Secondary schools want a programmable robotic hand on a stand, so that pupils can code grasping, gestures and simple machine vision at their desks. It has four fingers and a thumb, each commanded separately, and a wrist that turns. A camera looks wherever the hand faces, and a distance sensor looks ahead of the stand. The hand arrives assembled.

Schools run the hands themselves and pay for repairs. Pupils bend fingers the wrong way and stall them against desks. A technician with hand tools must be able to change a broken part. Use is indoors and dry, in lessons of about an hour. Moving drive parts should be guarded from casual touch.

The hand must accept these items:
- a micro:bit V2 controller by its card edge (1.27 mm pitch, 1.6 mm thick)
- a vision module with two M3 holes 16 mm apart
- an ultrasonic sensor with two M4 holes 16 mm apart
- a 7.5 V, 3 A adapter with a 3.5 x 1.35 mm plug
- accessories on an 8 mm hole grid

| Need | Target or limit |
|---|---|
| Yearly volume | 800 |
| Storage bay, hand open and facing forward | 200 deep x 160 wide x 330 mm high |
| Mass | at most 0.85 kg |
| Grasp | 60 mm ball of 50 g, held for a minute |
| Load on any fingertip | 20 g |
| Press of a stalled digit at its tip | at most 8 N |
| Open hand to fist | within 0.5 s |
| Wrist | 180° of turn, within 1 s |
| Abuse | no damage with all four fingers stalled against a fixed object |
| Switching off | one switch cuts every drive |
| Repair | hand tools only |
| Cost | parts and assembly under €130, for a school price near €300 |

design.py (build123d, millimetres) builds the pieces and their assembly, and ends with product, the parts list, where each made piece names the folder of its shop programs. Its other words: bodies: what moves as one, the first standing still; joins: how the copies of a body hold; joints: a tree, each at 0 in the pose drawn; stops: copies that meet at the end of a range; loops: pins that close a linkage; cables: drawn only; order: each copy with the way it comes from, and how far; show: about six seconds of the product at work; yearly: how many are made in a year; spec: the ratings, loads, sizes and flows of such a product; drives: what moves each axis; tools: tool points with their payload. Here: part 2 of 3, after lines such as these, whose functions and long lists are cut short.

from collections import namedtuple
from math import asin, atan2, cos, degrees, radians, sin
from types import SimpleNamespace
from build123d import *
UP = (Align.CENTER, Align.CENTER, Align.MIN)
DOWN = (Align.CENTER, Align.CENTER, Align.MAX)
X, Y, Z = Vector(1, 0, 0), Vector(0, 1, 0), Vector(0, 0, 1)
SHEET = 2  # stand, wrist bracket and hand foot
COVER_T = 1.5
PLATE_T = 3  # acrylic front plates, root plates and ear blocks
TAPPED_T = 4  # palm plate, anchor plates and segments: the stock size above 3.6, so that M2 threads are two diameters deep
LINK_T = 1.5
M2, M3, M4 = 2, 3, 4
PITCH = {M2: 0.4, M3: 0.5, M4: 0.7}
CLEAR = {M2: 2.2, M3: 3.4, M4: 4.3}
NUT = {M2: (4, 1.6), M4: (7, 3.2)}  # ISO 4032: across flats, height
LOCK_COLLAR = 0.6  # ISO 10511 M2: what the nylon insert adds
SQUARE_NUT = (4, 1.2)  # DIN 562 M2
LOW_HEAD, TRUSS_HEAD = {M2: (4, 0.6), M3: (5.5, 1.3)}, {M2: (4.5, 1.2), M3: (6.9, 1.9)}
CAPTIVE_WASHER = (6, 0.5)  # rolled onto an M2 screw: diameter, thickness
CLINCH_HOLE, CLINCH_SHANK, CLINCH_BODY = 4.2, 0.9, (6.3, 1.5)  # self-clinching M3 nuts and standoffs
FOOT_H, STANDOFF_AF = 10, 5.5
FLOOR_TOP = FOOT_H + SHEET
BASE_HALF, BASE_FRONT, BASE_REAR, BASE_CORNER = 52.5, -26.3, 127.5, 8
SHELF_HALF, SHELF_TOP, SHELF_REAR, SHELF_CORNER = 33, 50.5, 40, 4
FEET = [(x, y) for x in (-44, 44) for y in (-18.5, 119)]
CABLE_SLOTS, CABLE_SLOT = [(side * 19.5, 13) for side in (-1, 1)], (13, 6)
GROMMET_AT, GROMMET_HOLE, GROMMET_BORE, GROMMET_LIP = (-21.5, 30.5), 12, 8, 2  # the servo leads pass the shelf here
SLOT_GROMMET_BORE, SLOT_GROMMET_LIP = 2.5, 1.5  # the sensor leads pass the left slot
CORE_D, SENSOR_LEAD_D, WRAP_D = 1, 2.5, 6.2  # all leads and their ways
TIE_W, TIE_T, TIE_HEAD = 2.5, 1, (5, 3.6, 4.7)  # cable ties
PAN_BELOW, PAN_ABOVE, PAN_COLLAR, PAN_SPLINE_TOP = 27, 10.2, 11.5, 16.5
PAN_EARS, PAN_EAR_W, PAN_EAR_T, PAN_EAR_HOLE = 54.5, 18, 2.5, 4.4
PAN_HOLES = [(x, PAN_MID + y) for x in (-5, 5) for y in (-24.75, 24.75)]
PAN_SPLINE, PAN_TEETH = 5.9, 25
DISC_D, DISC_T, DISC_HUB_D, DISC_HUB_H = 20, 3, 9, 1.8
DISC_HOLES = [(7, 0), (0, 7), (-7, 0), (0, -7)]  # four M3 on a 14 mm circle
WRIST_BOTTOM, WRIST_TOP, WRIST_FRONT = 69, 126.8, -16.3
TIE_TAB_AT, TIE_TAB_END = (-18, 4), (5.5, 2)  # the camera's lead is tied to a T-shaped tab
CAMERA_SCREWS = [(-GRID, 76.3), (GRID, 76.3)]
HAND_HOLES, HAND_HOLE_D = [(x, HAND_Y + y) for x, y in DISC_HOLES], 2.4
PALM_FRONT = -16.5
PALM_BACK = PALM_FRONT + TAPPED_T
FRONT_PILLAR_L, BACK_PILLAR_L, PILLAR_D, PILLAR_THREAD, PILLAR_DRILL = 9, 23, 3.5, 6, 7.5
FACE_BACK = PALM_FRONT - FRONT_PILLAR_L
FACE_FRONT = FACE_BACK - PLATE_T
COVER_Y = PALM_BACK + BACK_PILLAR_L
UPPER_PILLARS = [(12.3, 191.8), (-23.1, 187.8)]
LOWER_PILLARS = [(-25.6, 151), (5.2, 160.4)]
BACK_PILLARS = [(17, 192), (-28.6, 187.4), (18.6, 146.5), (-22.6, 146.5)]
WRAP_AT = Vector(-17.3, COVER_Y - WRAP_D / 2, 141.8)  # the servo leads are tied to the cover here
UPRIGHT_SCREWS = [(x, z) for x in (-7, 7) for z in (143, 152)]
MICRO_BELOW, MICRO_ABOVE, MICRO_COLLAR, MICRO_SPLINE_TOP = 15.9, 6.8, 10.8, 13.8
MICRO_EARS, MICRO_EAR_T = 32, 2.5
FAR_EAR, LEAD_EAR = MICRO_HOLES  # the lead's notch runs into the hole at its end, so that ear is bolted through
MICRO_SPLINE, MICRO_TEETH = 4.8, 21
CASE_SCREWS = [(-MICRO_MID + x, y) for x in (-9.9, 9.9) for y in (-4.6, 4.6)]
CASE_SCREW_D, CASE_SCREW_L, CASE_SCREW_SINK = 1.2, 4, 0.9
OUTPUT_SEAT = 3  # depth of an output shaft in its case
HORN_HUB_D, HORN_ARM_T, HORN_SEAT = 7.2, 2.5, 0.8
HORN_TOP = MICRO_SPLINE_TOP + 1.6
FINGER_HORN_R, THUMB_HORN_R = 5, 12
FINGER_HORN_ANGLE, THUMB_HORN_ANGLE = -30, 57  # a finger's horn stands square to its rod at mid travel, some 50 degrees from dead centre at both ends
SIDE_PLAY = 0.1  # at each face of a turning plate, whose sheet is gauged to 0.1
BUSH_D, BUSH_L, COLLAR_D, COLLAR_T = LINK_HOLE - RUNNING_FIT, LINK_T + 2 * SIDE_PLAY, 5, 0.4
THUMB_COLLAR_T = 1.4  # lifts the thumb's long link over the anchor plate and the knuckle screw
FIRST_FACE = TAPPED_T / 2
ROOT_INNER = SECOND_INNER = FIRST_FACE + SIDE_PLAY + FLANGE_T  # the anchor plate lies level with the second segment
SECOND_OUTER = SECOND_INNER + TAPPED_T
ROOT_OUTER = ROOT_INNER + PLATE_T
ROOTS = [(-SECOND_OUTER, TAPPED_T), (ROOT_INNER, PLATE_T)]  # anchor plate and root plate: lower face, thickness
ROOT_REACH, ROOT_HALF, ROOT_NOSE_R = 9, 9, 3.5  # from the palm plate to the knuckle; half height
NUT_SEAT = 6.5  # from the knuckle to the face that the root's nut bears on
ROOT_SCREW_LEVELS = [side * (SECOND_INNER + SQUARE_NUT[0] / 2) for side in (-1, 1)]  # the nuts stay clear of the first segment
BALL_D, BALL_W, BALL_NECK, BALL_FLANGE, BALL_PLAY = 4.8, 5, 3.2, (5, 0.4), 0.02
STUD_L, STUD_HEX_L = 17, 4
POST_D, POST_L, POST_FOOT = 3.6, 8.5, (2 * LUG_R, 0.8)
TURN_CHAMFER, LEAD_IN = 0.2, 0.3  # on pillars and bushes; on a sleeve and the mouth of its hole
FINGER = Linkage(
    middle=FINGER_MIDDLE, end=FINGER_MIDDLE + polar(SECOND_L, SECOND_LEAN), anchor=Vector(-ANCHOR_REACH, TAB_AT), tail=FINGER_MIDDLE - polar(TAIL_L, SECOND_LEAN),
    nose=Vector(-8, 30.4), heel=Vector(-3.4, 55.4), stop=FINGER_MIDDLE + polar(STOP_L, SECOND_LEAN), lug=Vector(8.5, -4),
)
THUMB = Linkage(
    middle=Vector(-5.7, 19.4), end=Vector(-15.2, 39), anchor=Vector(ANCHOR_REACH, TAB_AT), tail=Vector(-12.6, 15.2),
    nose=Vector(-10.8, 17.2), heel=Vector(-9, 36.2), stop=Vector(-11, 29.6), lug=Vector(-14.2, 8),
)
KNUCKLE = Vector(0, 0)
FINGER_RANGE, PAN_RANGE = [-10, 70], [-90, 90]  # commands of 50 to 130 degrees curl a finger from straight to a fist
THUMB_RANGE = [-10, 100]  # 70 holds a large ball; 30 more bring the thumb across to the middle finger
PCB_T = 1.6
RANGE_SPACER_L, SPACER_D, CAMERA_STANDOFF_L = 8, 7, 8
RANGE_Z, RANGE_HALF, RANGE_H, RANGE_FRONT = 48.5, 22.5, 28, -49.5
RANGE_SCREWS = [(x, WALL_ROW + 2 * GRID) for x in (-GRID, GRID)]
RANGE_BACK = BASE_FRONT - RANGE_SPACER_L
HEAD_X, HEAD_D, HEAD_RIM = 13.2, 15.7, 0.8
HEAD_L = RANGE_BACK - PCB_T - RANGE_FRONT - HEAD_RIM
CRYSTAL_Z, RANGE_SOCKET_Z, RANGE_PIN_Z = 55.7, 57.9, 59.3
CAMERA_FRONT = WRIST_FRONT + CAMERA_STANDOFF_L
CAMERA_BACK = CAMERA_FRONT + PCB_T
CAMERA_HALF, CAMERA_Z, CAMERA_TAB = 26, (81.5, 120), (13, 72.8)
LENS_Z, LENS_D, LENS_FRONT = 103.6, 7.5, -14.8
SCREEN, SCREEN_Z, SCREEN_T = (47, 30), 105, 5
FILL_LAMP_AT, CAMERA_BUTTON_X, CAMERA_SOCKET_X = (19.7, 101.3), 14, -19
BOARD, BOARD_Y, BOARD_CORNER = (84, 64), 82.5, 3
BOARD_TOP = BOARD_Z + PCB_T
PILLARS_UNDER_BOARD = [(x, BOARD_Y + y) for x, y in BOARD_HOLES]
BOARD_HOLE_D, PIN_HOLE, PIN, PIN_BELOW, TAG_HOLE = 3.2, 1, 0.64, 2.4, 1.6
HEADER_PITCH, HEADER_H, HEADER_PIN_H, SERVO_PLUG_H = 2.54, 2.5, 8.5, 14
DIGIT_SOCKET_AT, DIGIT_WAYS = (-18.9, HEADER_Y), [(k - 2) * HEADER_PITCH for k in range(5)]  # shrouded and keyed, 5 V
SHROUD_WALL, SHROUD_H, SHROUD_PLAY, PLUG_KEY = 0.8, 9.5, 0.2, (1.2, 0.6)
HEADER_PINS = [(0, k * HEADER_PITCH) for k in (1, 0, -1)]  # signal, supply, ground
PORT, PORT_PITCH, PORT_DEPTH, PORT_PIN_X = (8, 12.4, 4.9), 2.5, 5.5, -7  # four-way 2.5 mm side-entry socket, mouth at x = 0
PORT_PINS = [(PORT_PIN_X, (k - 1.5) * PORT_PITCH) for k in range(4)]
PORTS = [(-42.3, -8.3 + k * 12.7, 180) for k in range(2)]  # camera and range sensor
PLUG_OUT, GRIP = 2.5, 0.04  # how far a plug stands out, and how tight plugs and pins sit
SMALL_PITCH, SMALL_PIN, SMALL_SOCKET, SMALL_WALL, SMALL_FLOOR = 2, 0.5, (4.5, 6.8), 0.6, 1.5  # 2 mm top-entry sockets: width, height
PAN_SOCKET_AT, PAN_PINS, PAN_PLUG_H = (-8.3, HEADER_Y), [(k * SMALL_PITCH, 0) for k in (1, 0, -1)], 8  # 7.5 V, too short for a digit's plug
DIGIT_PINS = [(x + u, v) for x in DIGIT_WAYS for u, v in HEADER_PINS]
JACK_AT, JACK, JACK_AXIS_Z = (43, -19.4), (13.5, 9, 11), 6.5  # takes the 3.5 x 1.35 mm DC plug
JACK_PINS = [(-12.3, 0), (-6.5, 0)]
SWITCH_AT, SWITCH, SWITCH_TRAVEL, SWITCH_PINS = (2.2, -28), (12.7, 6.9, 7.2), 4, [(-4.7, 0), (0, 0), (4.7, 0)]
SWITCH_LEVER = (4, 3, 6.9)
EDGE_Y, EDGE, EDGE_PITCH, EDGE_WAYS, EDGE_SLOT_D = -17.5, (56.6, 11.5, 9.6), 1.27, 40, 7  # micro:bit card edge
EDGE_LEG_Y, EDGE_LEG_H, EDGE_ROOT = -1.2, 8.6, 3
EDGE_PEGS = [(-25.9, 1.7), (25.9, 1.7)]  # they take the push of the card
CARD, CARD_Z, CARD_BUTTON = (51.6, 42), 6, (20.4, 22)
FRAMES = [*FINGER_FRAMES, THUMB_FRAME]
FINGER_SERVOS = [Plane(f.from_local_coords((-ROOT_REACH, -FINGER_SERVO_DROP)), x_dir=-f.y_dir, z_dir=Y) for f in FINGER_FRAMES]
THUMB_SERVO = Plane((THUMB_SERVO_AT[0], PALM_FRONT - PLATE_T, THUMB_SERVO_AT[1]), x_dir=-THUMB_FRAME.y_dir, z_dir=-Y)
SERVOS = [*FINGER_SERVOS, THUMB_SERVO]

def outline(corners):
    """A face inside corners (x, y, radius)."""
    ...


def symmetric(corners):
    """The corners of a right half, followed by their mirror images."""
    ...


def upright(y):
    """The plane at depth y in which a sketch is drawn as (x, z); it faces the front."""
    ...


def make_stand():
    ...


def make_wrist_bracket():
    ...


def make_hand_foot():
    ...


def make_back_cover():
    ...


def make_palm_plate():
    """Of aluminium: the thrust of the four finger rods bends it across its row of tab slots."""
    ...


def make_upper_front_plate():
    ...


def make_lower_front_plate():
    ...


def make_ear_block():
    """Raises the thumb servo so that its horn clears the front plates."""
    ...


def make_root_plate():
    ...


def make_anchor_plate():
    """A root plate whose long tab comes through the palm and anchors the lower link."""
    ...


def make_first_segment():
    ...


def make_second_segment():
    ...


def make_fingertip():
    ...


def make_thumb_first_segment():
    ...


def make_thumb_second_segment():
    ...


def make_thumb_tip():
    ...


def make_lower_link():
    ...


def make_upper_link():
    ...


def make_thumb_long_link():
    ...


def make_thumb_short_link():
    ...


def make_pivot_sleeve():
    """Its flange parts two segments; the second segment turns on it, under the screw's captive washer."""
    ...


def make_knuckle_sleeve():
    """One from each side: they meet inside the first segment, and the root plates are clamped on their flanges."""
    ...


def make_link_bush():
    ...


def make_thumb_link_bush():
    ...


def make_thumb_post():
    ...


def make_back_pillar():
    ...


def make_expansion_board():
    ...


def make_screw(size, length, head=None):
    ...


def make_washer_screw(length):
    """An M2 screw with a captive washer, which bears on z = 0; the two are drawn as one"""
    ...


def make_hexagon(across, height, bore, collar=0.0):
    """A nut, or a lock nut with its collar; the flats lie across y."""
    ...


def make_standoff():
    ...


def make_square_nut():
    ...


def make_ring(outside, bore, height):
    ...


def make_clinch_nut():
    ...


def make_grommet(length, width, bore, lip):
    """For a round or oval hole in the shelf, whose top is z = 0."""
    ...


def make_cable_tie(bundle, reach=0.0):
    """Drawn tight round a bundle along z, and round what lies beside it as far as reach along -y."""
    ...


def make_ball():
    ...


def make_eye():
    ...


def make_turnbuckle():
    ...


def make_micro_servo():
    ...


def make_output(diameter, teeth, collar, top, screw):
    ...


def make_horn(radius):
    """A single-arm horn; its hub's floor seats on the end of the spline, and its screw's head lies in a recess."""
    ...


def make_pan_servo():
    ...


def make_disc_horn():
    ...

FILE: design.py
# ================================================================ Bought sensors, controller and connectors
def make_block(length, width, height, corner=0.0):
    with BuildPart() as block:
        with BuildSketch():
            RectangleRounded(length, width, corner) if corner else Rectangle(length, width)
        extrude(amount=height)
    return block.part


def make_range_board():
    """Drawn as (x, z), facing the front."""
    half = RANGE_H / 2
    with BuildPart() as board:
        with BuildSketch():
            add(outline(symmetric([(10, RANGE_Z - half, 3), (RANGE_HALF, RANGE_Z - 9, 3), (RANGE_HALF, RANGE_Z + 8.5, 3), (10, RANGE_Z + half, 3)])))
            with Locations(*RANGE_SCREWS, (0, RANGE_SCREWS[0][1])):
                Circle(CLEAR[M4] / 2, mode=Mode.SUBTRACT)
            with Locations((0, RANGE_PIN_Z)), GridLocations(SMALL_PITCH, 0, len(PORT_PINS), 1):  # the row of pin holes before its socket
                Circle(PIN_HOLE / 2, mode=Mode.SUBTRACT)
        extrude(amount=PCB_T)
    return board.part


def make_range_head():
    with BuildPart() as head:
        Cylinder(HEAD_D / 2, HEAD_L, align=UP)
    return head.part


def make_range_mesh():
    with BuildPart() as mesh:
        Cylinder(HEAD_D / 2 - 1.2, 0.3, align=UP)
        with Locations((0, 0, 0.3)):
            Cone(3.8, 3, 0.3, align=UP)
    return mesh.part


def make_crystal():
    with BuildPart() as crystal:
        with BuildSketch():
            SlotOverall(11, 3.7)
        extrude(amount=3.2)
        fillet(crystal.faces().sort_by(Axis.Z)[-1].edges(), 0.5)
    return crystal.part


def make_camera():
    """Board, lens holder, screen frame and buttons, drawn as (x, z) from the board's back."""
    (low, high), (tab_half, tab_bottom) = CAMERA_Z, CAMERA_TAB
    with BuildPart() as camera:
        with BuildSketch():
            add(outline(symmetric([(tab_half, tab_bottom, 3), (tab_half, low, 1), (CAMERA_HALF, low, 2), (CAMERA_HALF, high, 2)])))
            with Locations(*CAMERA_SCREWS):
                Circle(BOARD_HOLE_D / 2, mode=Mode.SUBTRACT)
        extrude(amount=PCB_T)
        with Locations((0, LENS_Z, PCB_T)):
            Box(8.6, 8.6, 2.2, align=UP)
            Cylinder(LENS_D / 2, CAMERA_BACK - PCB_T - LENS_FRONT, align=UP)
        with Locations((0, LENS_Z - 8, PCB_T)):
            Box(8.6, 8, 1.2, align=UP)  # the sensor's flat cable and socket
        with Locations((0, LENS_Z, CAMERA_BACK - LENS_FRONT)):
            Hole(1, 0.4)
        with Locations((0, SCREEN_Z, 0)):
            Box(SCREEN[0] + 2, SCREEN[1], SCREEN_T, align=DOWN)
        with Locations(*[Location((side * CAMERA_BUTTON_X, high, -1.2), (-90, 0, 0)) for side in (-1, 1)]):
            Box(7, 5, 1, align=UP)
            Cylinder(1.9, 2.2, align=UP)
    return camera.part


def make_port(pins=True):
    """A four-way side-entry socket with a keyway; its mouth is at x = 0."""
    length, width, height = PORT
    with BuildPart() as port:
        Box(length, width, height, align=(Align.MAX, Align.CENTER, Align.MIN))
        with Locations((0, 0, 0.7)):
            Box(PORT_DEPTH, width - 1.4, height - 1.4, align=(Align.MAX, Align.CENTER, Align.MIN), mode=Mode.SUBTRACT)
        with Locations((0, 0, height)):
            Box(PORT_DEPTH - 2, 3, 0.7, align=(Align.MAX, Align.CENTER, Align.MAX), mode=Mode.SUBTRACT)
        with Locations(*[(-PORT_DEPTH, y, height / 2) for _, y in PORT_PINS]):
            Box(PORT_DEPTH - 1, PIN, PIN, align=(Align.MIN, Align.CENTER, Align.CENTER))
        if pins:
            with Locations(*PORT_PINS):
                Box(PIN, PIN, PIN_BELOW, align=DOWN)
    return port.part


def make_port_plug():
    _, width, height = PORT
    with BuildPart() as plug:
        with Locations((-PORT_DEPTH, 0, 0.7 - GRIP / 2)):
            Box(PORT_DEPTH + PLUG_OUT, width - 1.4 + GRIP, height - 1.4 + GRIP, align=(Align.MIN, Align.CENTER, Align.MIN))
        with Locations((2 - PORT_DEPTH, 0, height)):
            Box(PORT_DEPTH - 2 + PLUG_OUT, 2.8, 0.7, align=(Align.MIN, Align.CENTER, Align.MAX))
        with Locations(*[(-PORT_DEPTH, y, height / 2) for _, y in PORT_PINS]):
            Box(PORT_DEPTH - 0.5, PIN, PIN, align=(Align.MIN, Align.CENTER, Align.CENTER), mode=Mode.SUBTRACT)
    return plug.part


def make_servo_plug():
    """The plug of a digit's lead, with a key at its signal end."""
    with BuildPart() as plug:
        Box(HEADER_PITCH - 0.1, 3 * HEADER_PITCH, SERVO_PLUG_H, align=UP)
        chamfer(plug.edges().filter_by(Axis.Z), 0.3)
        with Locations((0, 1.5 * HEADER_PITCH)):
            Box(*PLUG_KEY, SERVO_PLUG_H, align=(Align.CENTER, Align.MIN, Align.MIN))
        with Locations(*HEADER_PINS):
            Box(PIN - GRIP, PIN - GRIP, HEADER_PIN_H, align=UP, mode=Mode.SUBTRACT)
    return plug.part


def make_digit_socket():
    """Five three-way headers in one shroud, with a keyway for each plug."""
    length, width = len(DIGIT_WAYS) * HEADER_PITCH + SHROUD_PLAY, 3 * HEADER_PITCH + SHROUD_PLAY
    with BuildPart() as socket:
        Box(length + 2 * SHROUD_WALL, width + 2 * SHROUD_WALL, SHROUD_H, align=UP)
        with Locations((0, 0, HEADER_H)):
            Box(length, width, SHROUD_H, align=UP, mode=Mode.SUBTRACT)
        chamfer(socket.faces().sort_by(Axis.Z)[-1].inner_wires()[0].edges(), LEAD_IN)
        with Locations(*[(x, width / 2, HEADER_H) for x in DIGIT_WAYS]):
            Box(PLUG_KEY[0] + SHROUD_PLAY, 3 * SHROUD_WALL, SHROUD_H, align=UP, mode=Mode.SUBTRACT)
        with Locations(*[(x, y, -PIN_BELOW) for x, y in DIGIT_PINS]):
            Box(PIN, PIN, PIN_BELOW + HEADER_PIN_H, align=UP)
    return socket.part


def make_small_socket(pins):
    """A 2 mm top-entry socket with a keyway in one wall."""
    length, (width, height) = (len(pins) + 1) * SMALL_PITCH, SMALL_SOCKET
    with BuildPart() as socket:
        Box(length, width, height, align=UP)
        with Locations((0, 0, SMALL_FLOOR)):
            Box(length - 2 * SMALL_WALL, width - 2 * SMALL_WALL, height, align=UP, mode=Mode.SUBTRACT)
            Box(PLUG_KEY[0] + SHROUD_PLAY, width, height, align=(Align.CENTER, Align.MIN, Align.MIN), mode=Mode.SUBTRACT)
        with Locations(*[(x, y, -PIN_BELOW) for x, y in pins]):
            Box(SMALL_PIN, SMALL_PIN, PIN_BELOW + height - SMALL_FLOOR, align=UP)
    return socket.part


def make_pan_plug():
    length, (width, height) = (len(PAN_PINS) + 1) * SMALL_PITCH, SMALL_SOCKET
    with BuildPart() as plug:
        Box(length - 2 * SMALL_WALL + GRIP, width - 2 * SMALL_WALL + GRIP, PAN_PLUG_H, align=UP)
        Box(PLUG_KEY[0], width / 2, PAN_PLUG_H, align=(Align.CENTER, Align.MIN, Align.MIN))
        with Locations(*PAN_PINS):
            Box(SMALL_PIN, SMALL_PIN, height - SMALL_FLOOR, align=UP, mode=Mode.SUBTRACT)
    return plug.part


def make_jack():
    length, width, height = JACK
    with BuildPart() as jack:
        Box(3.5, width, height, align=(Align.MAX, Align.CENTER, Align.MIN))
        Box(length, width, JACK_AXIS_Z, align=(Align.MAX, Align.CENTER, Align.MIN))
        with Locations(Plane.YZ):
            with Locations((0, JACK_AXIS_Z)):
                Cylinder(width / 2 - 0.4, length, align=DOWN)
                Cylinder(3, 1.5, align=DOWN, mode=Mode.SUBTRACT)
                Cylinder(3.7 / 2, 9.5, align=DOWN, mode=Mode.SUBTRACT)
                with Locations((0, 0, -1.5)):
                    Cylinder(1.3 / 2, 8, align=DOWN)
        with Locations(*JACK_PINS):
            Box(0.4, 1.3, PIN_BELOW, align=DOWN)
    return jack.part


def make_switch():
    length, width, height = SWITCH
    with BuildPart() as body:
        Box(length, width, height, align=UP)
        with Locations((0, 0, height)):
            Box(SWITCH_LEVER[0] + SWITCH_TRAVEL, SWITCH_LEVER[1] + 0.2, 1, align=DOWN, mode=Mode.SUBTRACT)
            with Locations((0, 0, -1)):
                Box(SWITCH_LEVER[0] + SWITCH_TRAVEL + 1, SWITCH_LEVER[1] + 1.2, 1, align=DOWN, mode=Mode.SUBTRACT)
        with Locations(*[(x, side * width / 2, 3) for x in (-3.4, 3.4) for side in (-1, 1)]):  # windows of the steel frame
            Box(2.6, 0.8, 1.3, mode=Mode.SUBTRACT)
        with Locations(*[(0, side * width / 2, 0) for side in (-1, 1)]):
            Box(1.6, 0.8, 3.4, align=UP, mode=Mode.SUBTRACT)
        with Locations(*SWITCH_PINS):
            Box(1.2, 0.4, PIN_BELOW, align=DOWN)
    return body.part


def make_switch_lever():
    with BuildPart() as lever:
        with Locations((0, 0, SWITCH[2] - 1.95)):
            Box(SWITCH_LEVER[0] + 0.8, SWITCH_LEVER[1] + 1, 0.9, align=UP)
            Box(*SWITCH_LEVER, align=UP)
    return lever.part


def make_edge_socket():
    length, depth, height = EDGE
    with BuildPart() as socket:
        Box(length, depth, height, align=(Align.CENTER, Align.MIN, Align.MIN))
        with Locations((0, depth, CARD_Z + PCB_T / 2)):
            Box(CARD[0], EDGE_SLOT_D, PCB_T - GRIP, align=(Align.CENTER, Align.MAX, Align.CENTER), mode=Mode.SUBTRACT)
        with Locations((0, 0, EDGE_LEG_H - 0.15)):
            Box(EDGE_WAYS * EDGE_PITCH, EDGE_ROOT, 0.3 - GRIP, align=(Align.CENTER, Align.MIN, Align.CENTER), mode=Mode.SUBTRACT)
        with Locations(*EDGE_PEGS):
            Cylinder(TAG_HOLE / 2 - 0.05, PIN_BELOW, align=DOWN)
    return socket.part


def make_edge_contacts():
    """The row of contacts: each comes out of the socket's back and goes down to its pad."""
    height = EDGE_LEG_H
    with BuildPart() as contacts:
        with BuildSketch(Plane.YZ.offset(-0.25)):
            Polygon((0, height), (EDGE_LEG_Y, height), (EDGE_LEG_Y, 0.3), (EDGE_LEG_Y - 1, 0.3), (EDGE_LEG_Y - 1, 0), (EDGE_LEG_Y + 0.3, 0), (EDGE_LEG_Y + 0.3, height - 0.3), (0, height - 0.3), align=None)
        leg = extrude(amount=0.5, dir=X, mode=Mode.PRIVATE)
        with GridLocations(EDGE_PITCH, 0, EDGE_WAYS, 1):
            add(leg)
        with Locations((0, 0, height)):
            Box(EDGE_WAYS * EDGE_PITCH, EDGE_ROOT, 0.3, align=(Align.CENTER, Align.MIN, Align.MAX))
    return contacts.part


def make_controller():
    """micro:bit V2, face up, with its card edge at y = 0."""
    width, length = CARD
    with BuildPart() as card:
        with BuildSketch():
            add(outline(symmetric([(width / 2, 0, 0.8), (width / 2, length, 3.5)])))
            with Locations(*[(x, 6.8) for x in (-21.6, -11.4, 0, 11.4, 21.6)]):
                Circle(2, mode=Mode.SUBTRACT)
        extrude(amount=PCB_T)
        with Locations(*[(side * CARD_BUTTON[0], CARD_BUTTON[1], PCB_T) for side in (-1, 1)]):
            Box(6.2, 6.2, 2.6, align=UP)
            Cylinder(1.7, 3.8, align=UP)
        with Locations((0, CARD_BUTTON[1], PCB_T)):
            with GridLocations(4, 4, 5, 5):
                Box(0.9, 1.6, 0.6, align=UP)  # display
        with Locations((0, length, 0)):
            Box(7.5, 5.5, 2.6, align=(Align.CENTER, Align.MAX, Align.MAX))  # micro USB
        with Locations((0, 22, 0)):
            Box(10, 10, 2.5, align=DOWN)  # speaker
    return card.part


# ================================================================ Places
LINKAGES = [FINGER] * 4 + [THUMB]
DIGITS = ["index", "middle", "ring", "little", "thumb"]
FLIP = Rot(180, 0, 0)


def level(k, point, height, flip=False):
    """A place on digit k; its z points across the digit, or the other way if flipped."""
    return FRAMES[k].location * Pos(Vector(point) + Z * height) * (FLIP if flip else Pos())


def root_place(k, height, thickness):
    """The place of a root plate whose lower face is at that level; the thumb's stand forward from the palm."""
    return level(k, KNUCKLE, height) if k < 4 else level(k, KNUCKLE, height + thickness) * Rot(0, 180, 0)


def root_axis(k, height, reach):
    """A place on a root plate's screw, that far from the knuckle; its z points through the palm plate."""
    return root_place(k, height, 0) * Pos(-reach, 0, 0) * Rot(0, -90, 0)


def facing(x, y, z, way):
    return Plane((x, y, z), x_dir=X, z_dir=way).location


def horn_place(k):
    return SERVOS[k].location * Rot(0, 0, -90 - FINGER_HORN_ANGLE if k < 4 else 180 + THUMB_HORN_ANGLE)


def horn_ball(k):
    return horn_place(k) * Pos(FINGER_HORN_R if k < 4 else THUMB_HORN_R, 0, HORN_TOP + BALL_W / 2)


def lug_ball(k):
    return level(k, LINKAGES[k].lug, FIRST_FACE + BALL_W / 2 + (0 if k < 4 else POST_L))


def z_of(place):
    return Plane(place).z_dir


def rod_way(k):
    return (lug_ball(k).position - horn_ball(k).position).normalized()


def eye_place(ball, way):
    return Plane(ball.position, x_dir=way, z_dir=z_of(ball) - way * way.dot(z_of(ball))).location


def stud_place(k):
    return Plane((horn_ball(k).position + lug_ball(k).position) / 2, z_dir=rod_way(k)).location


def on_board(x, y, z=0.0):
    return Pos(x, BOARD_Y + y, BOARD_TOP + z)


def link_pins(k):
    """Where digit k's four link bushes stand: anchor, tail, nose and heel."""
    linkage = LINKAGES[k]
    return [level(k, at, -SECOND_OUTER, True) for at in (linkage.anchor, linkage.tail)] + [level(k, at, FIRST_FACE) for at in (linkage.nose, linkage.heel)]


ALL, FINGERS = range(5), range(4)
LINK_PINS, RAISED_PINS = [place for k in FINGERS for place in link_pins(k)] + link_pins(4)[2:], link_pins(4)[:2]
PAN_SOCKET = on_board(*PAN_SOCKET_AT) * Rot(0, 0, 90)
DIGIT_PLUGS = [on_board(*DIGIT_SOCKET_AT, HEADER_H) * Pos(x, 0) for x in DIGIT_WAYS]
PAN_PLACE = Pos(0, 0, SHELF_TOP)
PORT_PLACES = [on_board(x, y) * Rot(0, 0, turn) for x, y, turn in PORTS]
RANGE_PORT = Plane((0, RANGE_BACK + PORT[0], RANGE_SOCKET_Z), x_dir=Y, z_dir=Z).location
CAMERA_PORT = Plane((CAMERA_SOCKET_X, CAMERA_BACK, CAMERA_Z[0]), x_dir=-Z, z_dir=Y).location
PLUG_PLACES = [CAMERA_PORT, RANGE_PORT, *PORT_PLACES[:2]]
RANGE_FACE = upright(RANGE_BACK - PCB_T).location
CAMERA_FACE = upright(CAMERA_FRONT).location
FRONT_PILLARS = UPPER_PILLARS + LOWER_PILLARS
LEAD_TIE = Vector(*TIE_TAB_AT, WRIST_BOTTOM + SHEET + SENSOR_LEAD_D / 2)
WRAP_STOP = Vector(*GROMMET_AT, SHELF_TOP - SHEET - GROMMET_LIP - TIE_HEAD[2] / 2)  # a tie whose head bears on the grommet
LEAD_STOP = Vector(*CABLE_SLOTS[0], SHELF_TOP - SHEET - SLOT_GROMMET_LIP - TIE_HEAD[2] / 2) + Y * SENSOR_LEAD_D / 2

if __name__ == "__main__":
    m2x5, m2x6, m2x7, m2x8, m2x10 = [make_screw(M2, length) for length in (5, 6, 7, 8, 10)]
    low_m2x6, low_m2x7, washer_m2x9, washer_m2x15 = make_screw(M2, 6, LOW_HEAD[M2]), make_screw(M2, 7, LOW_HEAD[M2]), make_washer_screw(9), make_washer_screw(15)
    m3x6, m3x10, m4x16 = [make_screw(*size) for size in ((M3, 6), (M3, 10), (M4, 16))]
    low_m3x5, low_m3x6, low_m3x8 = [make_screw(M3, length, LOW_HEAD[M3]) for length in (5, 6, 8)]
    truss_m2x5, truss_m2x7, truss_m2x10, truss_m2x12, truss_m3x6 = [make_screw(size, length, TRUSS_HEAD[size]) for size, length in ((M2, 5), (M2, 7), (M2, 10), (M2, 12), (M3, 6))]
    square_nut, lock_nut, m4_nut, clinch_nut = make_square_nut(), make_hexagon(*NUT[M2], M2, LOCK_COLLAR), make_hexagon(*NUT[M4], M4), make_clinch_nut()
    standoff, root_plate, anchor_plate = make_standoff(), make_root_plate(), make_anchor_plate()
    sleeve, knuckle_sleeve, link_bush, thumb_link_bush = make_pivot_sleeve(), make_knuckle_sleeve(), make_link_bush(), make_thumb_link_bush()
    first, second, tip, lower_link, upper_link = make_first_segment(), make_second_segment(), make_fingertip(), make_lower_link(), make_upper_link()
    servo, output = make_micro_servo(), make_output(MICRO_SPLINE, MICRO_TEETH, MICRO_COLLAR, MICRO_SPLINE_TOP, M2)
    case_screw, finger_horn, ear_block = make_screw(CASE_SCREW_D, CASE_SCREW_L, (2, 0.8)), make_horn(FINGER_HORN_R), make_ear_block()
    ball, eye, turnbuckle = make_ball(), make_eye(), make_turnbuckle()
    front_pillar, back_pillar = make_ring(PILLAR_D, M2, FRONT_PILLAR_L), make_back_pillar()
    range_spacer, camera_standoff = make_ring(SPACER_D, CLEAR[M4], RANGE_SPACER_L), make_ring(CLINCH_HOLE, M3, CAMERA_STANDOFF_L)
    head, rim, mesh = make_range_head(), make_ring(HEAD_D, HEAD_D - 2.4, HEAD_RIM), make_range_mesh()
    lamp, port, sensor_port, port_plug = make_block(1.6, 2.2, 0.7), make_port(), make_port(pins=False), make_port_plug()
    servo_plug = make_servo_plug()

    assembly = Compound(children=[
        Pos() * make_stand(),  # Stand-1
        *[Pos(x, y, 0) * standoff for x, y in FEET],  # Foot
        *[Pos(x, y, FLOOR_TOP) * low_m3x8 for x, y in FEET],  # Foot screw
        PAN_PLACE * make_pan_servo(),  # Pan servo-1
        PAN_PLACE * make_output(PAN_SPLINE, PAN_TEETH, PAN_COLLAR, PAN_SPLINE_TOP, M3),  # Pan output-1
        *[Pos(x, y, SHELF_TOP + PAN_EAR_T) * truss_m3x6 for x, y in PAN_HOLES],  # Pan screw
        *[Pos(x, y, SHELF_TOP - SHEET) * FLIP * clinch_nut for x, y in PAN_HOLES],  # Pan nut
        PAN_PLACE * make_disc_horn(),  # Disc horn-1
        Pos(0, 0, WRIST_BOTTOM) * m3x6,  # Disc centre screw-1
        Pos() * make_wrist_bracket(),  # Wrist bracket-1
        *[Pos(x, y, WRIST_BOTTOM + SHEET) * low_m3x5 for x, y in DISC_HOLES],  # Disc screw
        Pos() * make_hand_foot(),  # Hand foot-1
        *[Pos(x, y, WRIST_TOP + SHEET) * truss_m2x5 for x, y in HAND_HOLES],  # Hand screw
        Pos() * make_back_cover(),  # Back cover-1
        *[facing(x, COVER_Y + COVER_T, z, Y) * m3x6 for x, z in UPRIGHT_SCREWS],  # Upright screw
        *[facing(x, COVER_Y - SHEET, z, -Y) * clinch_nut for x, z in UPRIGHT_SCREWS],  # Upright nut

        upright(PALM_BACK).location * make_palm_plate(),  # Palm plate-1
        upright(FACE_BACK).location * make_upper_front_plate(),  # Upper front plate-1
        upright(FACE_BACK).location * make_lower_front_plate(),  # Lower front plate-1
        *[facing(x, PALM_FRONT, z, -Y) * front_pillar for x, z in FRONT_PILLARS],  # Front pillar
        *[facing(x, PALM_BACK, z, Y) * m2x7 for x, z in FRONT_PILLARS],  # Front pillar screw
        *[facing(x, FACE_FRONT, z, -Y) * m2x6 for x, z in FRONT_PILLARS],  # Front plate screw
        *[facing(x, PALM_BACK, z, Y) * back_pillar for x, z in BACK_PILLARS],  # Back pillar
        *[facing(x, PALM_FRONT, z, -Y) * m2x8 for x, z in BACK_PILLARS],  # Back pillar screw
        *[facing(x, COVER_Y + COVER_T, z, Y) * m2x6 for x, z in BACK_PILLARS],  # Cover screw

        *[place.location * servo for place in SERVOS],  # Micro servo
        *[horn_place(k) * output for k in ALL],  # Micro output
        *[place.location * Pos(x, y, CASE_SCREW_SINK - MICRO_BELOW) * FLIP * case_screw for place in SERVOS for x, y in CASE_SCREWS],  # Servo case screw
        *[place.location * Pos(*FAR_EAR, MICRO_EAR_T) * m2x7 for place in FINGER_SERVOS],  # Ear screw
        *[place.location * Pos(*LEAD_EAR, -TAPPED_T) * FLIP * truss_m2x10 for place in FINGER_SERVOS],  # Ear bolt
        *[THUMB_SERVO.location * Pos(*at, -PLATE_T) * Rot(0, 0, turn) * ear_block for at, turn in ((FAR_EAR, 180), (LEAD_EAR, 0))],  # Ear block

        THUMB_SERVO.location * Pos(*FAR_EAR, MICRO_EAR_T) * m2x10,  # Thumb ear screw-1
        THUMB_SERVO.location * Pos(*LEAD_EAR, -PLATE_T - TAPPED_T) * FLIP * truss_m2x12,  # Thumb ear bolt-1
        *[place.location * Pos(*LEAD_EAR, MICRO_EAR_T) * lock_nut for place in SERVOS],  # Ear nut
        *[horn_place(k) * finger_horn for k in FINGERS],  # Finger horn
        horn_place(4) * make_horn(THUMB_HORN_R),  # Thumb horn-1
        *[horn_place(k) * Pos(0, 0, MICRO_SPLINE_TOP + HORN_SEAT) * m2x5 for k in ALL],  # Horn screw
        *[place * ball for k in ALL for place in (horn_ball(k), lug_ball(k))],  # Rod ball
        *[eye_place(place, way) * eye for k in ALL for place, way in ((horn_ball(k), rod_way(k)), (lug_ball(k), -rod_way(k)))],  # Rod eye
        *[stud_place(k) * turnbuckle for k in ALL],  # Turnbuckle
        *[place * Pos(0, 0, BALL_W / 2) * m2x8 for place in (*[horn_ball(k) for k in ALL], lug_ball(4))],  # Ball screw
        *[level(k, FINGER.lug, -FIRST_FACE, True) * truss_m2x12 for k in FINGERS],  # Lug screw
        *[level(k, FINGER.lug, FIRST_FACE + BALL_W) * lock_nut for k in FINGERS],  # Lug nut
        level(4, THUMB.lug, FIRST_FACE) * make_thumb_post(),  # Thumb post-1
        level(4, THUMB.lug, -FIRST_FACE, True) * truss_m2x7,  # Post screw-1

        *[root_place(k, *ROOTS[0]) * anchor_plate for k in ALL],  # Anchor plate
        *[root_place(k, *ROOTS[1]) * root_plate for k in ALL],  # Root plate
        *[root_axis(k, height, ROOT_REACH + TAPPED_T) * m2x8 for k in ALL for height in ROOT_SCREW_LEVELS],  # Root screw
        *[root_axis(k, height, NUT_SEAT) * FLIP * square_nut for k in ALL for height in ROOT_SCREW_LEVELS],  # Root nut
        *[level(k, KNUCKLE, -FIRST_FACE) * first for k in FINGERS],  # First segment
        *[level(k, KNUCKLE, -SECOND_OUTER) * second for k in FINGERS],  # Second segment
        *[level(k, KNUCKLE, -FIRST_FACE) * tip for k in FINGERS],  # Fingertip
        *[level(k, KNUCKLE, -SECOND_OUTER - COLLAR_T - SIDE_PLAY - LINK_T) * lower_link for k in FINGERS],  # Lower link
        *[level(k, KNUCKLE, FIRST_FACE + COLLAR_T + SIDE_PLAY) * upper_link for k in FINGERS],  # Upper link
        level(4, KNUCKLE, -FIRST_FACE) * make_thumb_first_segment(),  # Thumb first segment-1
        level(4, KNUCKLE, -SECOND_OUTER) * make_thumb_second_segment(),  # Thumb second segment-1
        level(4, KNUCKLE, -FIRST_FACE) * make_thumb_tip(),  # Thumb tip-1
        level(4, KNUCKLE, -SECOND_OUTER - THUMB_COLLAR_T - SIDE_PLAY - LINK_T) * make_thumb_long_link(),  # Thumb long link-1
        level(4, KNUCKLE, FIRST_FACE + COLLAR_T + SIDE_PLAY) * make_thumb_short_link(),  # Thumb short link-1
        *[level(k, KNUCKLE, side * ROOT_INNER, side > 0) * knuckle_sleeve for k in ALL for side in (-1, 1)],  # Knuckle sleeve
        *[level(k, KNUCKLE, -SECOND_OUTER, True) * washer_m2x15 for k in FINGERS],  # Knuckle screw
        level(4, KNUCKLE, -SECOND_OUTER, True) * make_screw(M2, 15, LOW_HEAD[M2]),  # Thumb knuckle screw-1
        *[level(k, KNUCKLE, ROOT_OUTER) * lock_nut for k in ALL],  # Knuckle nut
        *[level(k, at, -FIRST_FACE, True) * sleeve for k, d in enumerate(LINKAGES) for at in (d.middle, d.end)],  # Pivot sleeve
        *[level(k, at, -SECOND_OUTER - SIDE_PLAY, True) * washer_m2x9 for k, d in enumerate(LINKAGES) for at in (d.middle, d.end)],  # Pivot screw
        *[place * link_bush for place in LINK_PINS],  # Link bush
        *[place * Pos(0, 0, COLLAR_T + BUSH_L) * low_m2x6 for place in LINK_PINS],  # Link screw
        *[place * thumb_link_bush for place in RAISED_PINS],  # Thumb link bush
        *[place * Pos(0, 0, THUMB_COLLAR_T + BUSH_L) * low_m2x7 for place in RAISED_PINS],  # Thumb link screw
        *[level(k, d.stop, -SECOND_OUTER, True) * m2x7 for k, d in enumerate(LINKAGES)],  # Stop screw
        *[level(k, d.stop, -SECOND_INNER) * lock_nut for k, d in enumerate(LINKAGES)],  # Stop nut

        upright(CAMERA_BACK).location * make_camera(),  # Camera-1
        *[CAMERA_FACE * Pos(side * FILL_LAMP_AT[0], FILL_LAMP_AT[1]) * lamp for side in (-1, 1)],  # Camera lamp
        facing(0, CAMERA_BACK + SCREEN_T, SCREEN_Z, Y) * make_block(SCREEN[0] - 2, SCREEN[1] - 1, 0.5),  # Camera screen-1
        CAMERA_PORT * sensor_port,  # Camera socket-1
        *[facing(x, CAMERA_FRONT, z, -Y) * camera_standoff for x, z in CAMERA_SCREWS],  # Camera standoff
        *[facing(x, CAMERA_BACK, z, Y) * m3x10 for x, z in CAMERA_SCREWS],  # Camera screw

        upright(RANGE_BACK).location * make_range_board(),  # Range sensor-1
        *[RANGE_FACE * Pos(side * HEAD_X, RANGE_Z) * head for side in (-1, 1)],  # Range head
        *[RANGE_FACE * Pos(side * HEAD_X, RANGE_Z, HEAD_L) * rim for side in (-1, 1)],  # Range rim
        *[RANGE_FACE * Pos(side * HEAD_X, RANGE_Z, HEAD_L) * mesh for side in (-1, 1)],  # Range mesh
        RANGE_FACE * Pos(0, CRYSTAL_Z) * make_crystal(),  # Range crystal-1
        RANGE_FACE * Pos(0, RANGE_SCREWS[0][1]) * make_ring(6.2, CLEAR[M4], 0.2),  # Range eyelet-1
        RANGE_PORT * sensor_port,  # Range socket-1
        *[facing(x, BASE_FRONT, z, -Y) * range_spacer for x, z in RANGE_SCREWS],  # Range spacer
        *[facing(x, RANGE_BACK - PCB_T, z, -Y) * m4x16 for x, z in RANGE_SCREWS],  # Range screw
        *[facing(x, BASE_FRONT + SHEET, z, Y) * m4_nut for x, z in RANGE_SCREWS],  # Range nut

        *[Pos(x, y, FLOOR_TOP) * standoff for x, y in PILLARS_UNDER_BOARD],  # Board pillar
        *[Pos(x, y, height) * turn * low_m3x6 for height, turn in ((FOOT_H, FLIP), (BOARD_TOP, Pos())) for x, y in PILLARS_UNDER_BOARD],  # Board screw
        on_board(0, 0, -PCB_T) * make_expansion_board(),  # Expansion board-1
        *[place * port for place in PORT_PLACES],  # Sensor socket
        *[place * port_plug for place in PLUG_PLACES],  # Sensor plug
        on_board(*DIGIT_SOCKET_AT) * make_digit_socket(),  # Digit socket-1
        *[place * servo_plug for place in DIGIT_PLUGS],  # Servo plug
        PAN_SOCKET * make_small_socket(PAN_PINS),  # Pan socket-1
        PAN_SOCKET * Pos(0, 0, SMALL_FLOOR) * make_pan_plug(),  # Pan plug-1
        on_board(*JACK_AT) * make_jack(),  # Power socket-1
        on_board(*SWITCH_AT) * make_switch(),  # Power switch-1
        on_board(SWITCH_AT[0] - SWITCH_TRAVEL / 2, SWITCH_AT[1]) * make_switch_lever(),  # Switch lever-1
        on_board(0, EDGE_Y) * make_edge_socket(),  # Edge socket-1
        on_board(0, EDGE_Y) * make_edge_contacts(),  # Edge contacts-1
        on_board(0, EDGE_Y + EDGE[1] - EDGE_SLOT_D, CARD_Z) * make_controller(),  # Controller-1

        Pos(*GROMMET_AT, SHELF_TOP) * make_grommet(GROMMET_HOLE, GROMMET_HOLE, GROMMET_BORE, GROMMET_LIP),  # Grommet-1
        Pos(*CABLE_SLOTS[0], SHELF_TOP) * make_grommet(*CABLE_SLOT, SLOT_GROMMET_BORE, SLOT_GROMMET_LIP),  # Slot grommet-1
        Pos(WRAP_AT) * Rot(0, 0, 180) * make_cable_tie(WRAP_D, WRAP_D / 2 + COVER_T),  # Cover tie-1
        facing(*LEAD_TIE, -Y) * make_cable_tie(SENSOR_LEAD_D, SENSOR_LEAD_D / 2 + SHEET),  # Wrist tie-1
        Pos(WRAP_STOP) * Rot(0, 0, -90) * make_cable_tie(WRAP_D),  # Wrap stop tie-1
        Pos(LEAD_STOP) * make_cable_tie(SENSOR_LEAD_D, 1.5 * SENSOR_LEAD_D),  # Lead stop tie-1
    ])


# ================================================================ Product
def made(folder, material, finish):
    return {"folder": folder, "material": material, "finish": finish}


def thread(male, size, start, end):
    return {"male": male, "d": size, "pitch": PITCH[size], "from": list(start), "to": list(end)}


def bought(name, material, finish, grams=None, threads=None):
    return {"bought": name, "material": material, "finish": finish, **({"grams": grams} if grams else {}), **({"threads": threads} if threads else {})}


def screw(size, length, kind="pan head", lock=", nylon locking patch", washer=0.0):
    """A screw that goes into metal without a lock nut has a dry patch, as anaerobic thread lock would craze the acrylic."""
    name = f"{kind} screw M{size}x{length}, cross recess{', captive washer' if washer else ''}{lock}"
    return bought(name, "steel", "nickel", threads=[thread(True, size, (0, 0, 0), (0, 0, washer - length))])


def tapped(name, material, finish, size, length):
    return bought(name, material, finish, threads=[thread(False, size, (0, 0, 0), (0, 0, length))])


ACRYLIC, ALUMINIUM = ("acrylic", "black plastic"), ("aluminium 5052-H32", "#38383a anodised")
STAINLESS, BRASS = ("stainless steel 304", "stainless steel"), ("brass C360", "brass")
MICRO = "hobby servo micro 9 g class, stall protected, 5 V, 0.15 N m"
PAN = "hobby servo standard 60 g, digital, metal gears, 6 to 8.4 V, 180 deg, 375 deg/s, at most 0.75 N m and 0.9 A at stall on 7.5 V"
CAMERA, RANGE = "vision module with 2 inch screen, I2C, 5 V 0.3 A", "ultrasonic range sensor 40 kHz, I2C, 5 V 20 mA"
BALL_LINK = "ball link M2, nylon eye with flanged 4.8 brass ball"
SLIDE_SWITCH, EDGE_SOCKET = "slide switch SPDT, 12.7 x 6.9, 4 mm travel, 5 A", "card edge socket for micro:bit, 40 ways, 1.27 mm, right angle"
STANDOFF = "hexagon standoff M3 x 10, female-female, 5.5 across flats"
LOCK_NUT = {"bought": "ISO10511 M2"}

PIECES = {
    **{name: made(name.lower().replace(" ", "_"), *ALUMINIUM) for name in ("Stand", "Wrist bracket", "Hand foot", "Back cover", "Palm plate")},
    **{name: made(name.lower().replace(" ", "_"), *ACRYLIC) for name in (
        "Upper front plate", "Lower front plate", "Ear block", "Root plate", "Anchor plate",
        "First segment", "Second segment", "Fingertip", "Thumb first segment", "Thumb second segment", "Thumb tip",
    )},
    **{name: made(name.lower().replace(" ", "_"), *STAINLESS) for name in ("Lower link", "Upper link", "Thumb long link", "Thumb short link")},
    **{name: made(name.lower().replace(" ", "_"), "brass C360", "nickel") for name in ("Pivot sleeve", "Knuckle sleeve", "Link bush", "Thumb link bush")},
    "Thumb post": made("thumb_post", *BRASS), "Back pillar": made("back_pillar", *BRASS),
    "Expansion board": made("expansion_board", "FR4", "black plastic"),
    "Pan servo": bought(PAN, "PA6-GF30", "black plastic", 58),
    "Pan output": bought(PAN, "steel", "blackened steel", threads=[thread(False, M3, (0, 0, PAN_SPLINE_TOP), (0, 0, PAN_COLLAR - OUTPUT_SEAT + 0.5))]),
    "Disc horn": bought("servo disc horn 25T, 20 mm, four M3 on 14", "aluminium", "#38383a paint", threads=[
        thread(False, M3, (x, y, WRIST_BOTTOM - SHELF_TOP), (x, y, WRIST_BOTTOM - SHELF_TOP - DISC_T)) for x, y in DISC_HOLES]),
    "Micro servo": bought(MICRO, "PA6-GF30", "black plastic", 10),
    "Micro output": bought(MICRO, "acetal (POM)", "white plastic", 0.4, [thread(False, M2, (0, 0, MICRO_SPLINE_TOP), (0, 0, MICRO_COLLAR - OUTPUT_SEAT + 0.5))]),
    "Servo case screw": bought(MICRO, "steel", "nickel"),
    **{name: bought(f"servo horn 21T, single arm, M2 hole at {radius}, aluminium", "aluminium", "aluminium", threads=[
        thread(False, M2, (radius, 0, HORN_TOP), (radius, 0, HORN_TOP - HORN_ARM_T))]) for name, radius in (("Finger horn", FINGER_HORN_R), ("Thumb horn", THUMB_HORN_R))},
    "Rod ball": bought(BALL_LINK, "brass", "brass"),
    "Rod eye": bought(BALL_LINK, "PA6", "black plastic"),
    "Turnbuckle": bought("hexagon turnbuckle rod M2 x 17", "steel", "blackened steel", threads=[  # the nylon eyes lock it; one end is left-handed
        thread(True, M2, (0, 0, side * STUD_HEX_L / 2), (0, 0, side * STUD_L / 2)) | {"pitch": -PITCH[M2]} for side in (-1, 1)]),
    "Foot": tapped(f"{STANDOFF}, nylon", "PA6", "black plastic", M3, FOOT_H), "Board pillar": tapped(f"{STANDOFF}, brass", "brass", "#222224 paint", M3, FOOT_H),
    "Front pillar": tapped("round standoff M2 x 9, female-female, brass", "brass", "brass", M2, FRONT_PILLAR_L),
    **{name: screw(M2, length) for name, length in (
        ("Horn screw", 5), ("Front plate screw", 6), ("Cover screw", 6), ("Front pillar screw", 7), ("Back pillar screw", 8), ("Ball screw", 8), ("Root screw", 8),
        ("Ear screw", 7), ("Thumb ear screw", 10),
    )},
    # into tapped acrylic: no patch, which would wedge; 0.04 N m, and a drop of cyanoacrylate thread lock made for plastics
    "Pivot screw": screw(M2, 9, lock="", washer=CAPTIVE_WASHER[1]),
    "Link screw": screw(M2, 6, "low head", ""), "Thumb link screw": screw(M2, 7, "low head", ""),
    # into lock nuts
    "Stop screw": screw(M2, 7, lock=""), "Lug screw": screw(M2, 12, "truss head", ""), "Thumb ear bolt": screw(M2, 12, "truss head", ""),
    "Ear bolt": screw(M2, 10, "truss head", "") | {"finish": "blackened steel"},
    "Knuckle screw": screw(M2, 15, lock="", washer=CAPTIVE_WASHER[1]), "Thumb knuckle screw": screw(M2, 15, "low head", ""),
    **{name: screw(M3, length) for name, length in (("Upright screw", 6), ("Disc centre screw", 6), ("Camera screw", 10))},
    **{name: screw(M3, length, "low head") for name, length in (("Disc screw", 5), ("Board screw", 6), ("Foot screw", 8))},
    "Range screw": screw(M4, 16), "Post screw": screw(M2, 7, "truss head"), "Hand screw": screw(M2, 5, "truss head"), "Pan screw": screw(M3, 6, "truss head"),
    "Root nut": tapped("square nut M2, DIN 562", "steel", "nickel", M2, SQUARE_NUT[1]), "Range nut": {"bought": "ISO4032 M4"},
    "Lug nut": LOCK_NUT, "Knuckle nut": LOCK_NUT, "Stop nut": LOCK_NUT, "Ear nut": LOCK_NUT,
    "Pan nut": {"bought": "CLINCH M3"}, "Upright nut": {"bought": "CLINCH M3"},
    "Camera standoff": {"bought": "STANDOFF M3x8"},
    "Range spacer": bought("round spacer M4 x 8, bore 4.3, outside 7, nylon", "PA6", "black plastic"),
    # both grommets are slit to go round the leads
    "Grommet": bought("rubber grommet for a 12 mm hole, 12 x 8, 2 mm panel", "rubber", "black rubber") | {"flexible": True},
    "Slot grommet": bought("oval rubber grommet for a 13 x 6 slot, 2 mm panel", "rubber", "black rubber") | {"flexible": True},
    **{name: bought("cable tie 2.5 x 100, nylon, 80 N", "PA6", "black plastic") | {"flexible": True} for name in ("Cover tie", "Wrist tie", "Wrap stop tie", "Lead stop tie")},
    "Camera": bought(CAMERA, "FR4", "black plastic", 28), "Camera lamp": bought(CAMERA, "PC", "white plastic"),
    "Camera screen": bought(CAMERA, "glass", "#1c2530 plastic"), "Camera socket": bought(CAMERA, "PA6", "white plastic"),
    "Range sensor": bought(RANGE, "FR4", "black plastic", 5), "Range head": bought(RANGE, "aluminium", "#35332f paint", 2.2), "Range rim": bought(RANGE, "aluminium", "aluminium"),
    "Range mesh": bought(RANGE, "steel", "#5c5c60 paint"), "Range crystal": bought(RANGE, "steel", "nickel", 0.5), "Range eyelet": bought(RANGE, "brass", "nickel"),
    "Range socket": bought(RANGE, "PA6", "white plastic"),
    "Sensor socket": bought("wire-to-board socket 4 ways, 2.5 mm, side entry, 3 A", "PA6", "white plastic", 0.5),
    "Sensor plug": bought("keyed plug of a four-wire sensor lead, 2.5 mm", "PA6", "white plastic", 0.5),
    "Digit socket": bought("shrouded pin header 5 x 3 ways, 2.54 mm, keyed, 3 A", "PBT-GF30", "black plastic"),
    "Servo plug": bought("keyed plug of a three-wire servo lead, 2.54 mm, 3 A", "PA6", "black plastic", 0.6),
    "Pan socket": bought("wire-to-board socket 3 ways, 2 mm, top entry, keyed, 3 A", "PA6", "white plastic"),
    "Pan plug": bought("keyed plug of a three-wire servo lead, 2 mm, 3 A", "PA6", "white plastic"),
    "Power socket": bought("DC barrel socket 3.5 x 1.35, for boards, 24 V 5 A", "PBT-GF30", "black plastic", 1.6),
    "Power switch": bought(SLIDE_SWITCH, "steel", "zinc steel", 1.6), "Switch lever": bought(SLIDE_SWITCH, "acetal (POM)", "black plastic"),
    "Edge socket": bought(EDGE_SOCKET, "PBT-GF30", "black plastic"), "Edge contacts": bought(EDGE_SOCKET, "phosphor bronze", "nickel"),
    "Controller": bought("micro:bit V2 controller, 3.3 V 0.1 A", "FR4", "black plastic", 9),
}


def copies(name, *numbers):
    return [f"{name}-{number}" for number in numbers]


def every(name, count):
    return copies(name, *range(1, count + 1))


def xyz(vector):
    return [round(value, 4) for value in Vector(vector)]


def put(what, way, travel=30):
    return {"put": [what] if isinstance(what, str) else what, "from": xyz(way), "travel": travel}


def pivot(k, point):
    return {"at": xyz(FRAMES[k].from_local_coords(point)), "axis": xyz(FRAMES[k].z_dir)}


def digit_copies(k):
    """The copies on digit k, by their job."""
    block = lambda name, count: copies(name, *range(count * k + 1, count * k + count + 1))
    own = {job: f"{finger}-{k + 1}" if k in FINGERS else f"{thumb}-1" for job, finger, thumb in (
        ("horn", "Finger horn", "Thumb horn"), ("first", "First segment", "Thumb first segment"), ("second", "Second segment", "Thumb second segment"),
        ("tip", "Fingertip", "Thumb tip"), ("lower", "Lower link", "Thumb long link"), ("upper", "Upper link", "Thumb short link"),
        ("lug_screw", "Lug screw", "Post screw"), ("lug_mate", "Lug nut", "Thumb post"), ("knuckle_screw", "Knuckle screw", "Thumb knuckle screw"),
        ("ear_screw", "Ear screw", "Thumb ear screw"), ("ear_bolt", "Ear bolt", "Thumb ear bolt"),
    )}
    pins = {job: block(finger, 4) if k in FINGERS else every(thumb, 2) + block(finger, 4)[:2] for job, finger, thumb in (
        ("bushes", "Link bush", "Thumb link bush"), ("link_screws", "Link screw", "Thumb link screw"),
    )}
    shared = {job: block(name, count) for job, name, count in (
        ("balls", "Rod ball", 2), ("eyes", "Rod eye", 2), ("knuckle_sleeves", "Knuckle sleeve", 2), ("sleeves", "Pivot sleeve", 2), ("pivot_screws", "Pivot screw", 2),
        ("root_screws", "Root screw", 2), ("root_nuts", "Root nut", 2), ("case_screws", "Servo case screw", 4),
    )}
    single = {name.lower().replace(" ", "_"): f"{name}-{k + 1}" for name in (
        "Micro servo", "Micro output", "Ear nut", "Horn screw", "Ball screw", "Turnbuckle", "Anchor plate", "Root plate", "Knuckle nut", "Stop screw", "Stop nut",
    )}
    return SimpleNamespace(**own, **pins, **shared, **single)


HANDED = [digit_copies(k) for k in ALL]
POST_BALL_SCREW = "Ball screw-6"
CAMERA_UNIT = ["Camera-1", *every("Camera lamp", 2), "Camera screen-1", "Camera socket-1"]
RANGE_UNIT = ["Range sensor-1", *every("Range head", 2), *every("Range rim", 2), *every("Range mesh", 2), "Range crystal-1", "Range eyelet-1", "Range socket-1"]

BODIES = {
    "stand": ["Stand-1"],
    "wrist": [
        "Wrist bracket-1", "Pan output-1", "Disc horn-1", "Disc centre screw-1", "Hand foot-1", "Back cover-1", "Palm plate-1", "Upper front plate-1", "Lower front plate-1",
        *CAMERA_UNIT, "Sensor plug-1", "Cover tie-1", "Wrist tie-1",
        *[copy for name, count in (
            ("Disc screw", 4), ("Hand screw", 4), ("Upright screw", 4), ("Upright nut", 4), ("Front pillar", 4), ("Front pillar screw", 4), ("Front plate screw", 4), ("Back pillar", 4),
            ("Back pillar screw", 4), ("Cover screw", 4), ("Ear block", 2), ("Camera standoff", 2), ("Camera screw", 2),
        ) for copy in every(name, count)],
        *[copy for c in HANDED for copy in (
            c.micro_servo, *c.case_screws, c.ear_screw, c.ear_bolt, c.ear_nut, c.anchor_plate, c.root_plate, *c.root_screws, *c.root_nuts,
            *c.knuckle_sleeves, c.knuckle_screw, c.knuckle_nut, c.bushes[0], c.link_screws[0],
        )],
    ],
    "switch": ["Switch lever-1"],
}
JOINTS = [
    {"name": "pan", "type": "hinge", "on": "stand", "moves": "wrist", "at": [0, 0, WRIST_BOTTOM], "axis": xyz(Z), "range": PAN_RANGE},
    {
        "name": "power", "type": "slide", "on": "stand", "moves": "switch", "at": xyz(on_board(*SWITCH_AT, SWITCH[2]).position), "axis": xyz(X),
        "range": [0, SWITCH_TRAVEL], "holds_by": ["Switch lever-1", "Power switch-1"],  # by the detent inside the switch
    },
]
LOOPS, RANGES = [], [FINGER_RANGE] * 4 + [THUMB_RANGE]
for k, (digit, c, linkage) in enumerate(zip(DIGITS, HANDED, LINKAGES)):
    BODIES |= {
        f"{digit} horn": [c.horn, c.micro_output, c.horn_screw, c.balls[0], c.ball_screw],
        f"{digit} rod": [c.turnbuckle, *c.eyes],
        f"{digit} first": [c.first, c.balls[1], c.lug_screw, c.lug_mate, c.sleeves[0], c.pivot_screws[0], c.bushes[2], c.link_screws[2], *([] if k in FINGERS else [POST_BALL_SCREW])],
        f"{digit} second": [c.second, c.stop_screw, c.stop_nut, c.bushes[1], c.link_screws[1]],
        f"{digit} tip": [c.tip, c.sleeves[1], c.pivot_screws[1], c.bushes[3], c.link_screws[3]],
        f"{digit} lower link": [c.lower],
        f"{digit} upper link": [c.upper],
    }
    JOINTS += [
        {"name": digit, "type": "hinge", "on": "wrist", "moves": f"{digit} horn", "at": xyz(SERVOS[k].from_local_coords((0, 0, MICRO_COLLAR))), "axis": xyz(-Y), "range": RANGES[k]},
        *[{"name": f"{digit} {name}", "type": "hinge", "on": on, "moves": f"{digit} {moves}", **pivot(k, point)} for name, on, moves, point in (
            ("knuckle", "wrist", "first", KNUCKLE), ("middle joint", f"{digit} first", "second", linkage.middle), ("end joint", f"{digit} second", "tip", linkage.end),
            ("anchor", "wrist", "lower link", linkage.anchor), ("nose", f"{digit} first", "upper link", linkage.nose),
        )],
        {"name": f"{digit} ball", "type": "ball", "on": f"{digit} first", "moves": f"{digit} rod", "at": xyz(lug_ball(k).position), "axis": xyz(rod_way(k))},
    ]
    LOOPS += [
        {"between": [f"{digit} rod", f"{digit} horn"], "type": "ball", "at": xyz(horn_ball(k).position)},
        {"between": [f"{digit} lower link", f"{digit} second"], **pivot(k, linkage.tail)},
        {"between": [f"{digit} upper link", f"{digit} tip"], **pivot(k, linkage.heel)},
    ]


def digit_groups(k):
    """A digit is built on the bench with its rod; each sleeve and bush is pushed into its bore first."""
    digit, c, across, along = DIGITS[k], HANDED[k], FRAMES[k].z_dir, rod_way(k)
    rod = put(f"@{digit} rod", across)
    lug = [rod, put(c.lug_mate, across)] if k in FINGERS else [put(c.lug_mate, across), rod, put(POST_BALL_SCREW, across)]
    return [
        {"group": f"{digit} rod", "steps": [{"put": [c.turnbuckle]}, put([c.eyes[0], c.balls[0]], -along), put([c.eyes[1], c.balls[1]], along)]},
        {"group": f"{digit} lower link", "steps": [{"put": [c.lower]}, put(c.bushes[:2], across)]},
        {"group": f"{digit} upper link", "steps": [{"put": [c.upper]}, put(c.bushes[2:], -across)]},
        {"group": digit, "steps": [
            {"put": [c.second]}, put(c.stop_screw, -across), put(c.stop_nut, across), put(c.sleeves, across),
            put(c.first, across), put(c.pivot_screws[0], -across), put(c.tip, across), put(c.pivot_screws[1], -across),
            put(f"@{digit} upper link", across), put(c.link_screws[2:], across), put(c.lug_screw, -across), *lug,
            put(c.knuckle_sleeves[0], -across), put(c.knuckle_sleeves[1], across),
        ]},
    ]


def digit_steps(k):
    """The palm's slots locate each root plate, and its nut is held in the T-slot until the screw has it; all goes on while the next digit's place is still free."""
    digit, c, side, across, along = DIGITS[k], HANDED[k], SERVOS[k].z_dir, FRAMES[k].z_dir, FRAMES[k].y_dir
    by_path = lambda what, *moves: {"put": [what], "path": [xyz(move) for move in moves]}
    roots = [
        step for plate, nut, bolt in zip((c.root_plate, c.anchor_plate), c.root_nuts[::-1], c.root_screws[::-1])
        for step in (put(plate, side, 60), by_path(nut, -6 * across, 60 * side), put(bolt, -side, 40))
    ]
    return [
        put(c.horn, side, 40), put(c.horn_screw, side, 40), *roots, put(f"@{digit}", side, 90),
        put(c.knuckle_nut, (2 * side + along).normalized() if k in FINGERS else across, 60), put(c.knuckle_screw, -across, 80), put(c.ball_screw, side, 40),
        by_path(f"@{digit} lower link", 2 * along, -60 * Y) if k in FINGERS else put(f"@{digit} lower link", -across, 80), put(c.link_screws[:2], -across, 80),
    ]


def servo_steps(*digits):
    """For servos that go in from one side. The spanner comes to each ear's lock nut along the servo's length."""
    handed, side = [HANDED[k] for k in digits], SERVOS[digits[0]].z_dir
    return [
        *[put([c.micro_servo, c.micro_output, *c.case_screws], side, 50) for c in handed],
        put([c.ear_screw for c in handed], side), put([c.ear_bolt for c in handed], -side), put([c.ear_nut for c in handed], side),
    ]


BOARD_PARTS = [*every("Sensor socket", len(PORTS)), "Digit socket-1", "Pan socket-1", "Power socket-1"]
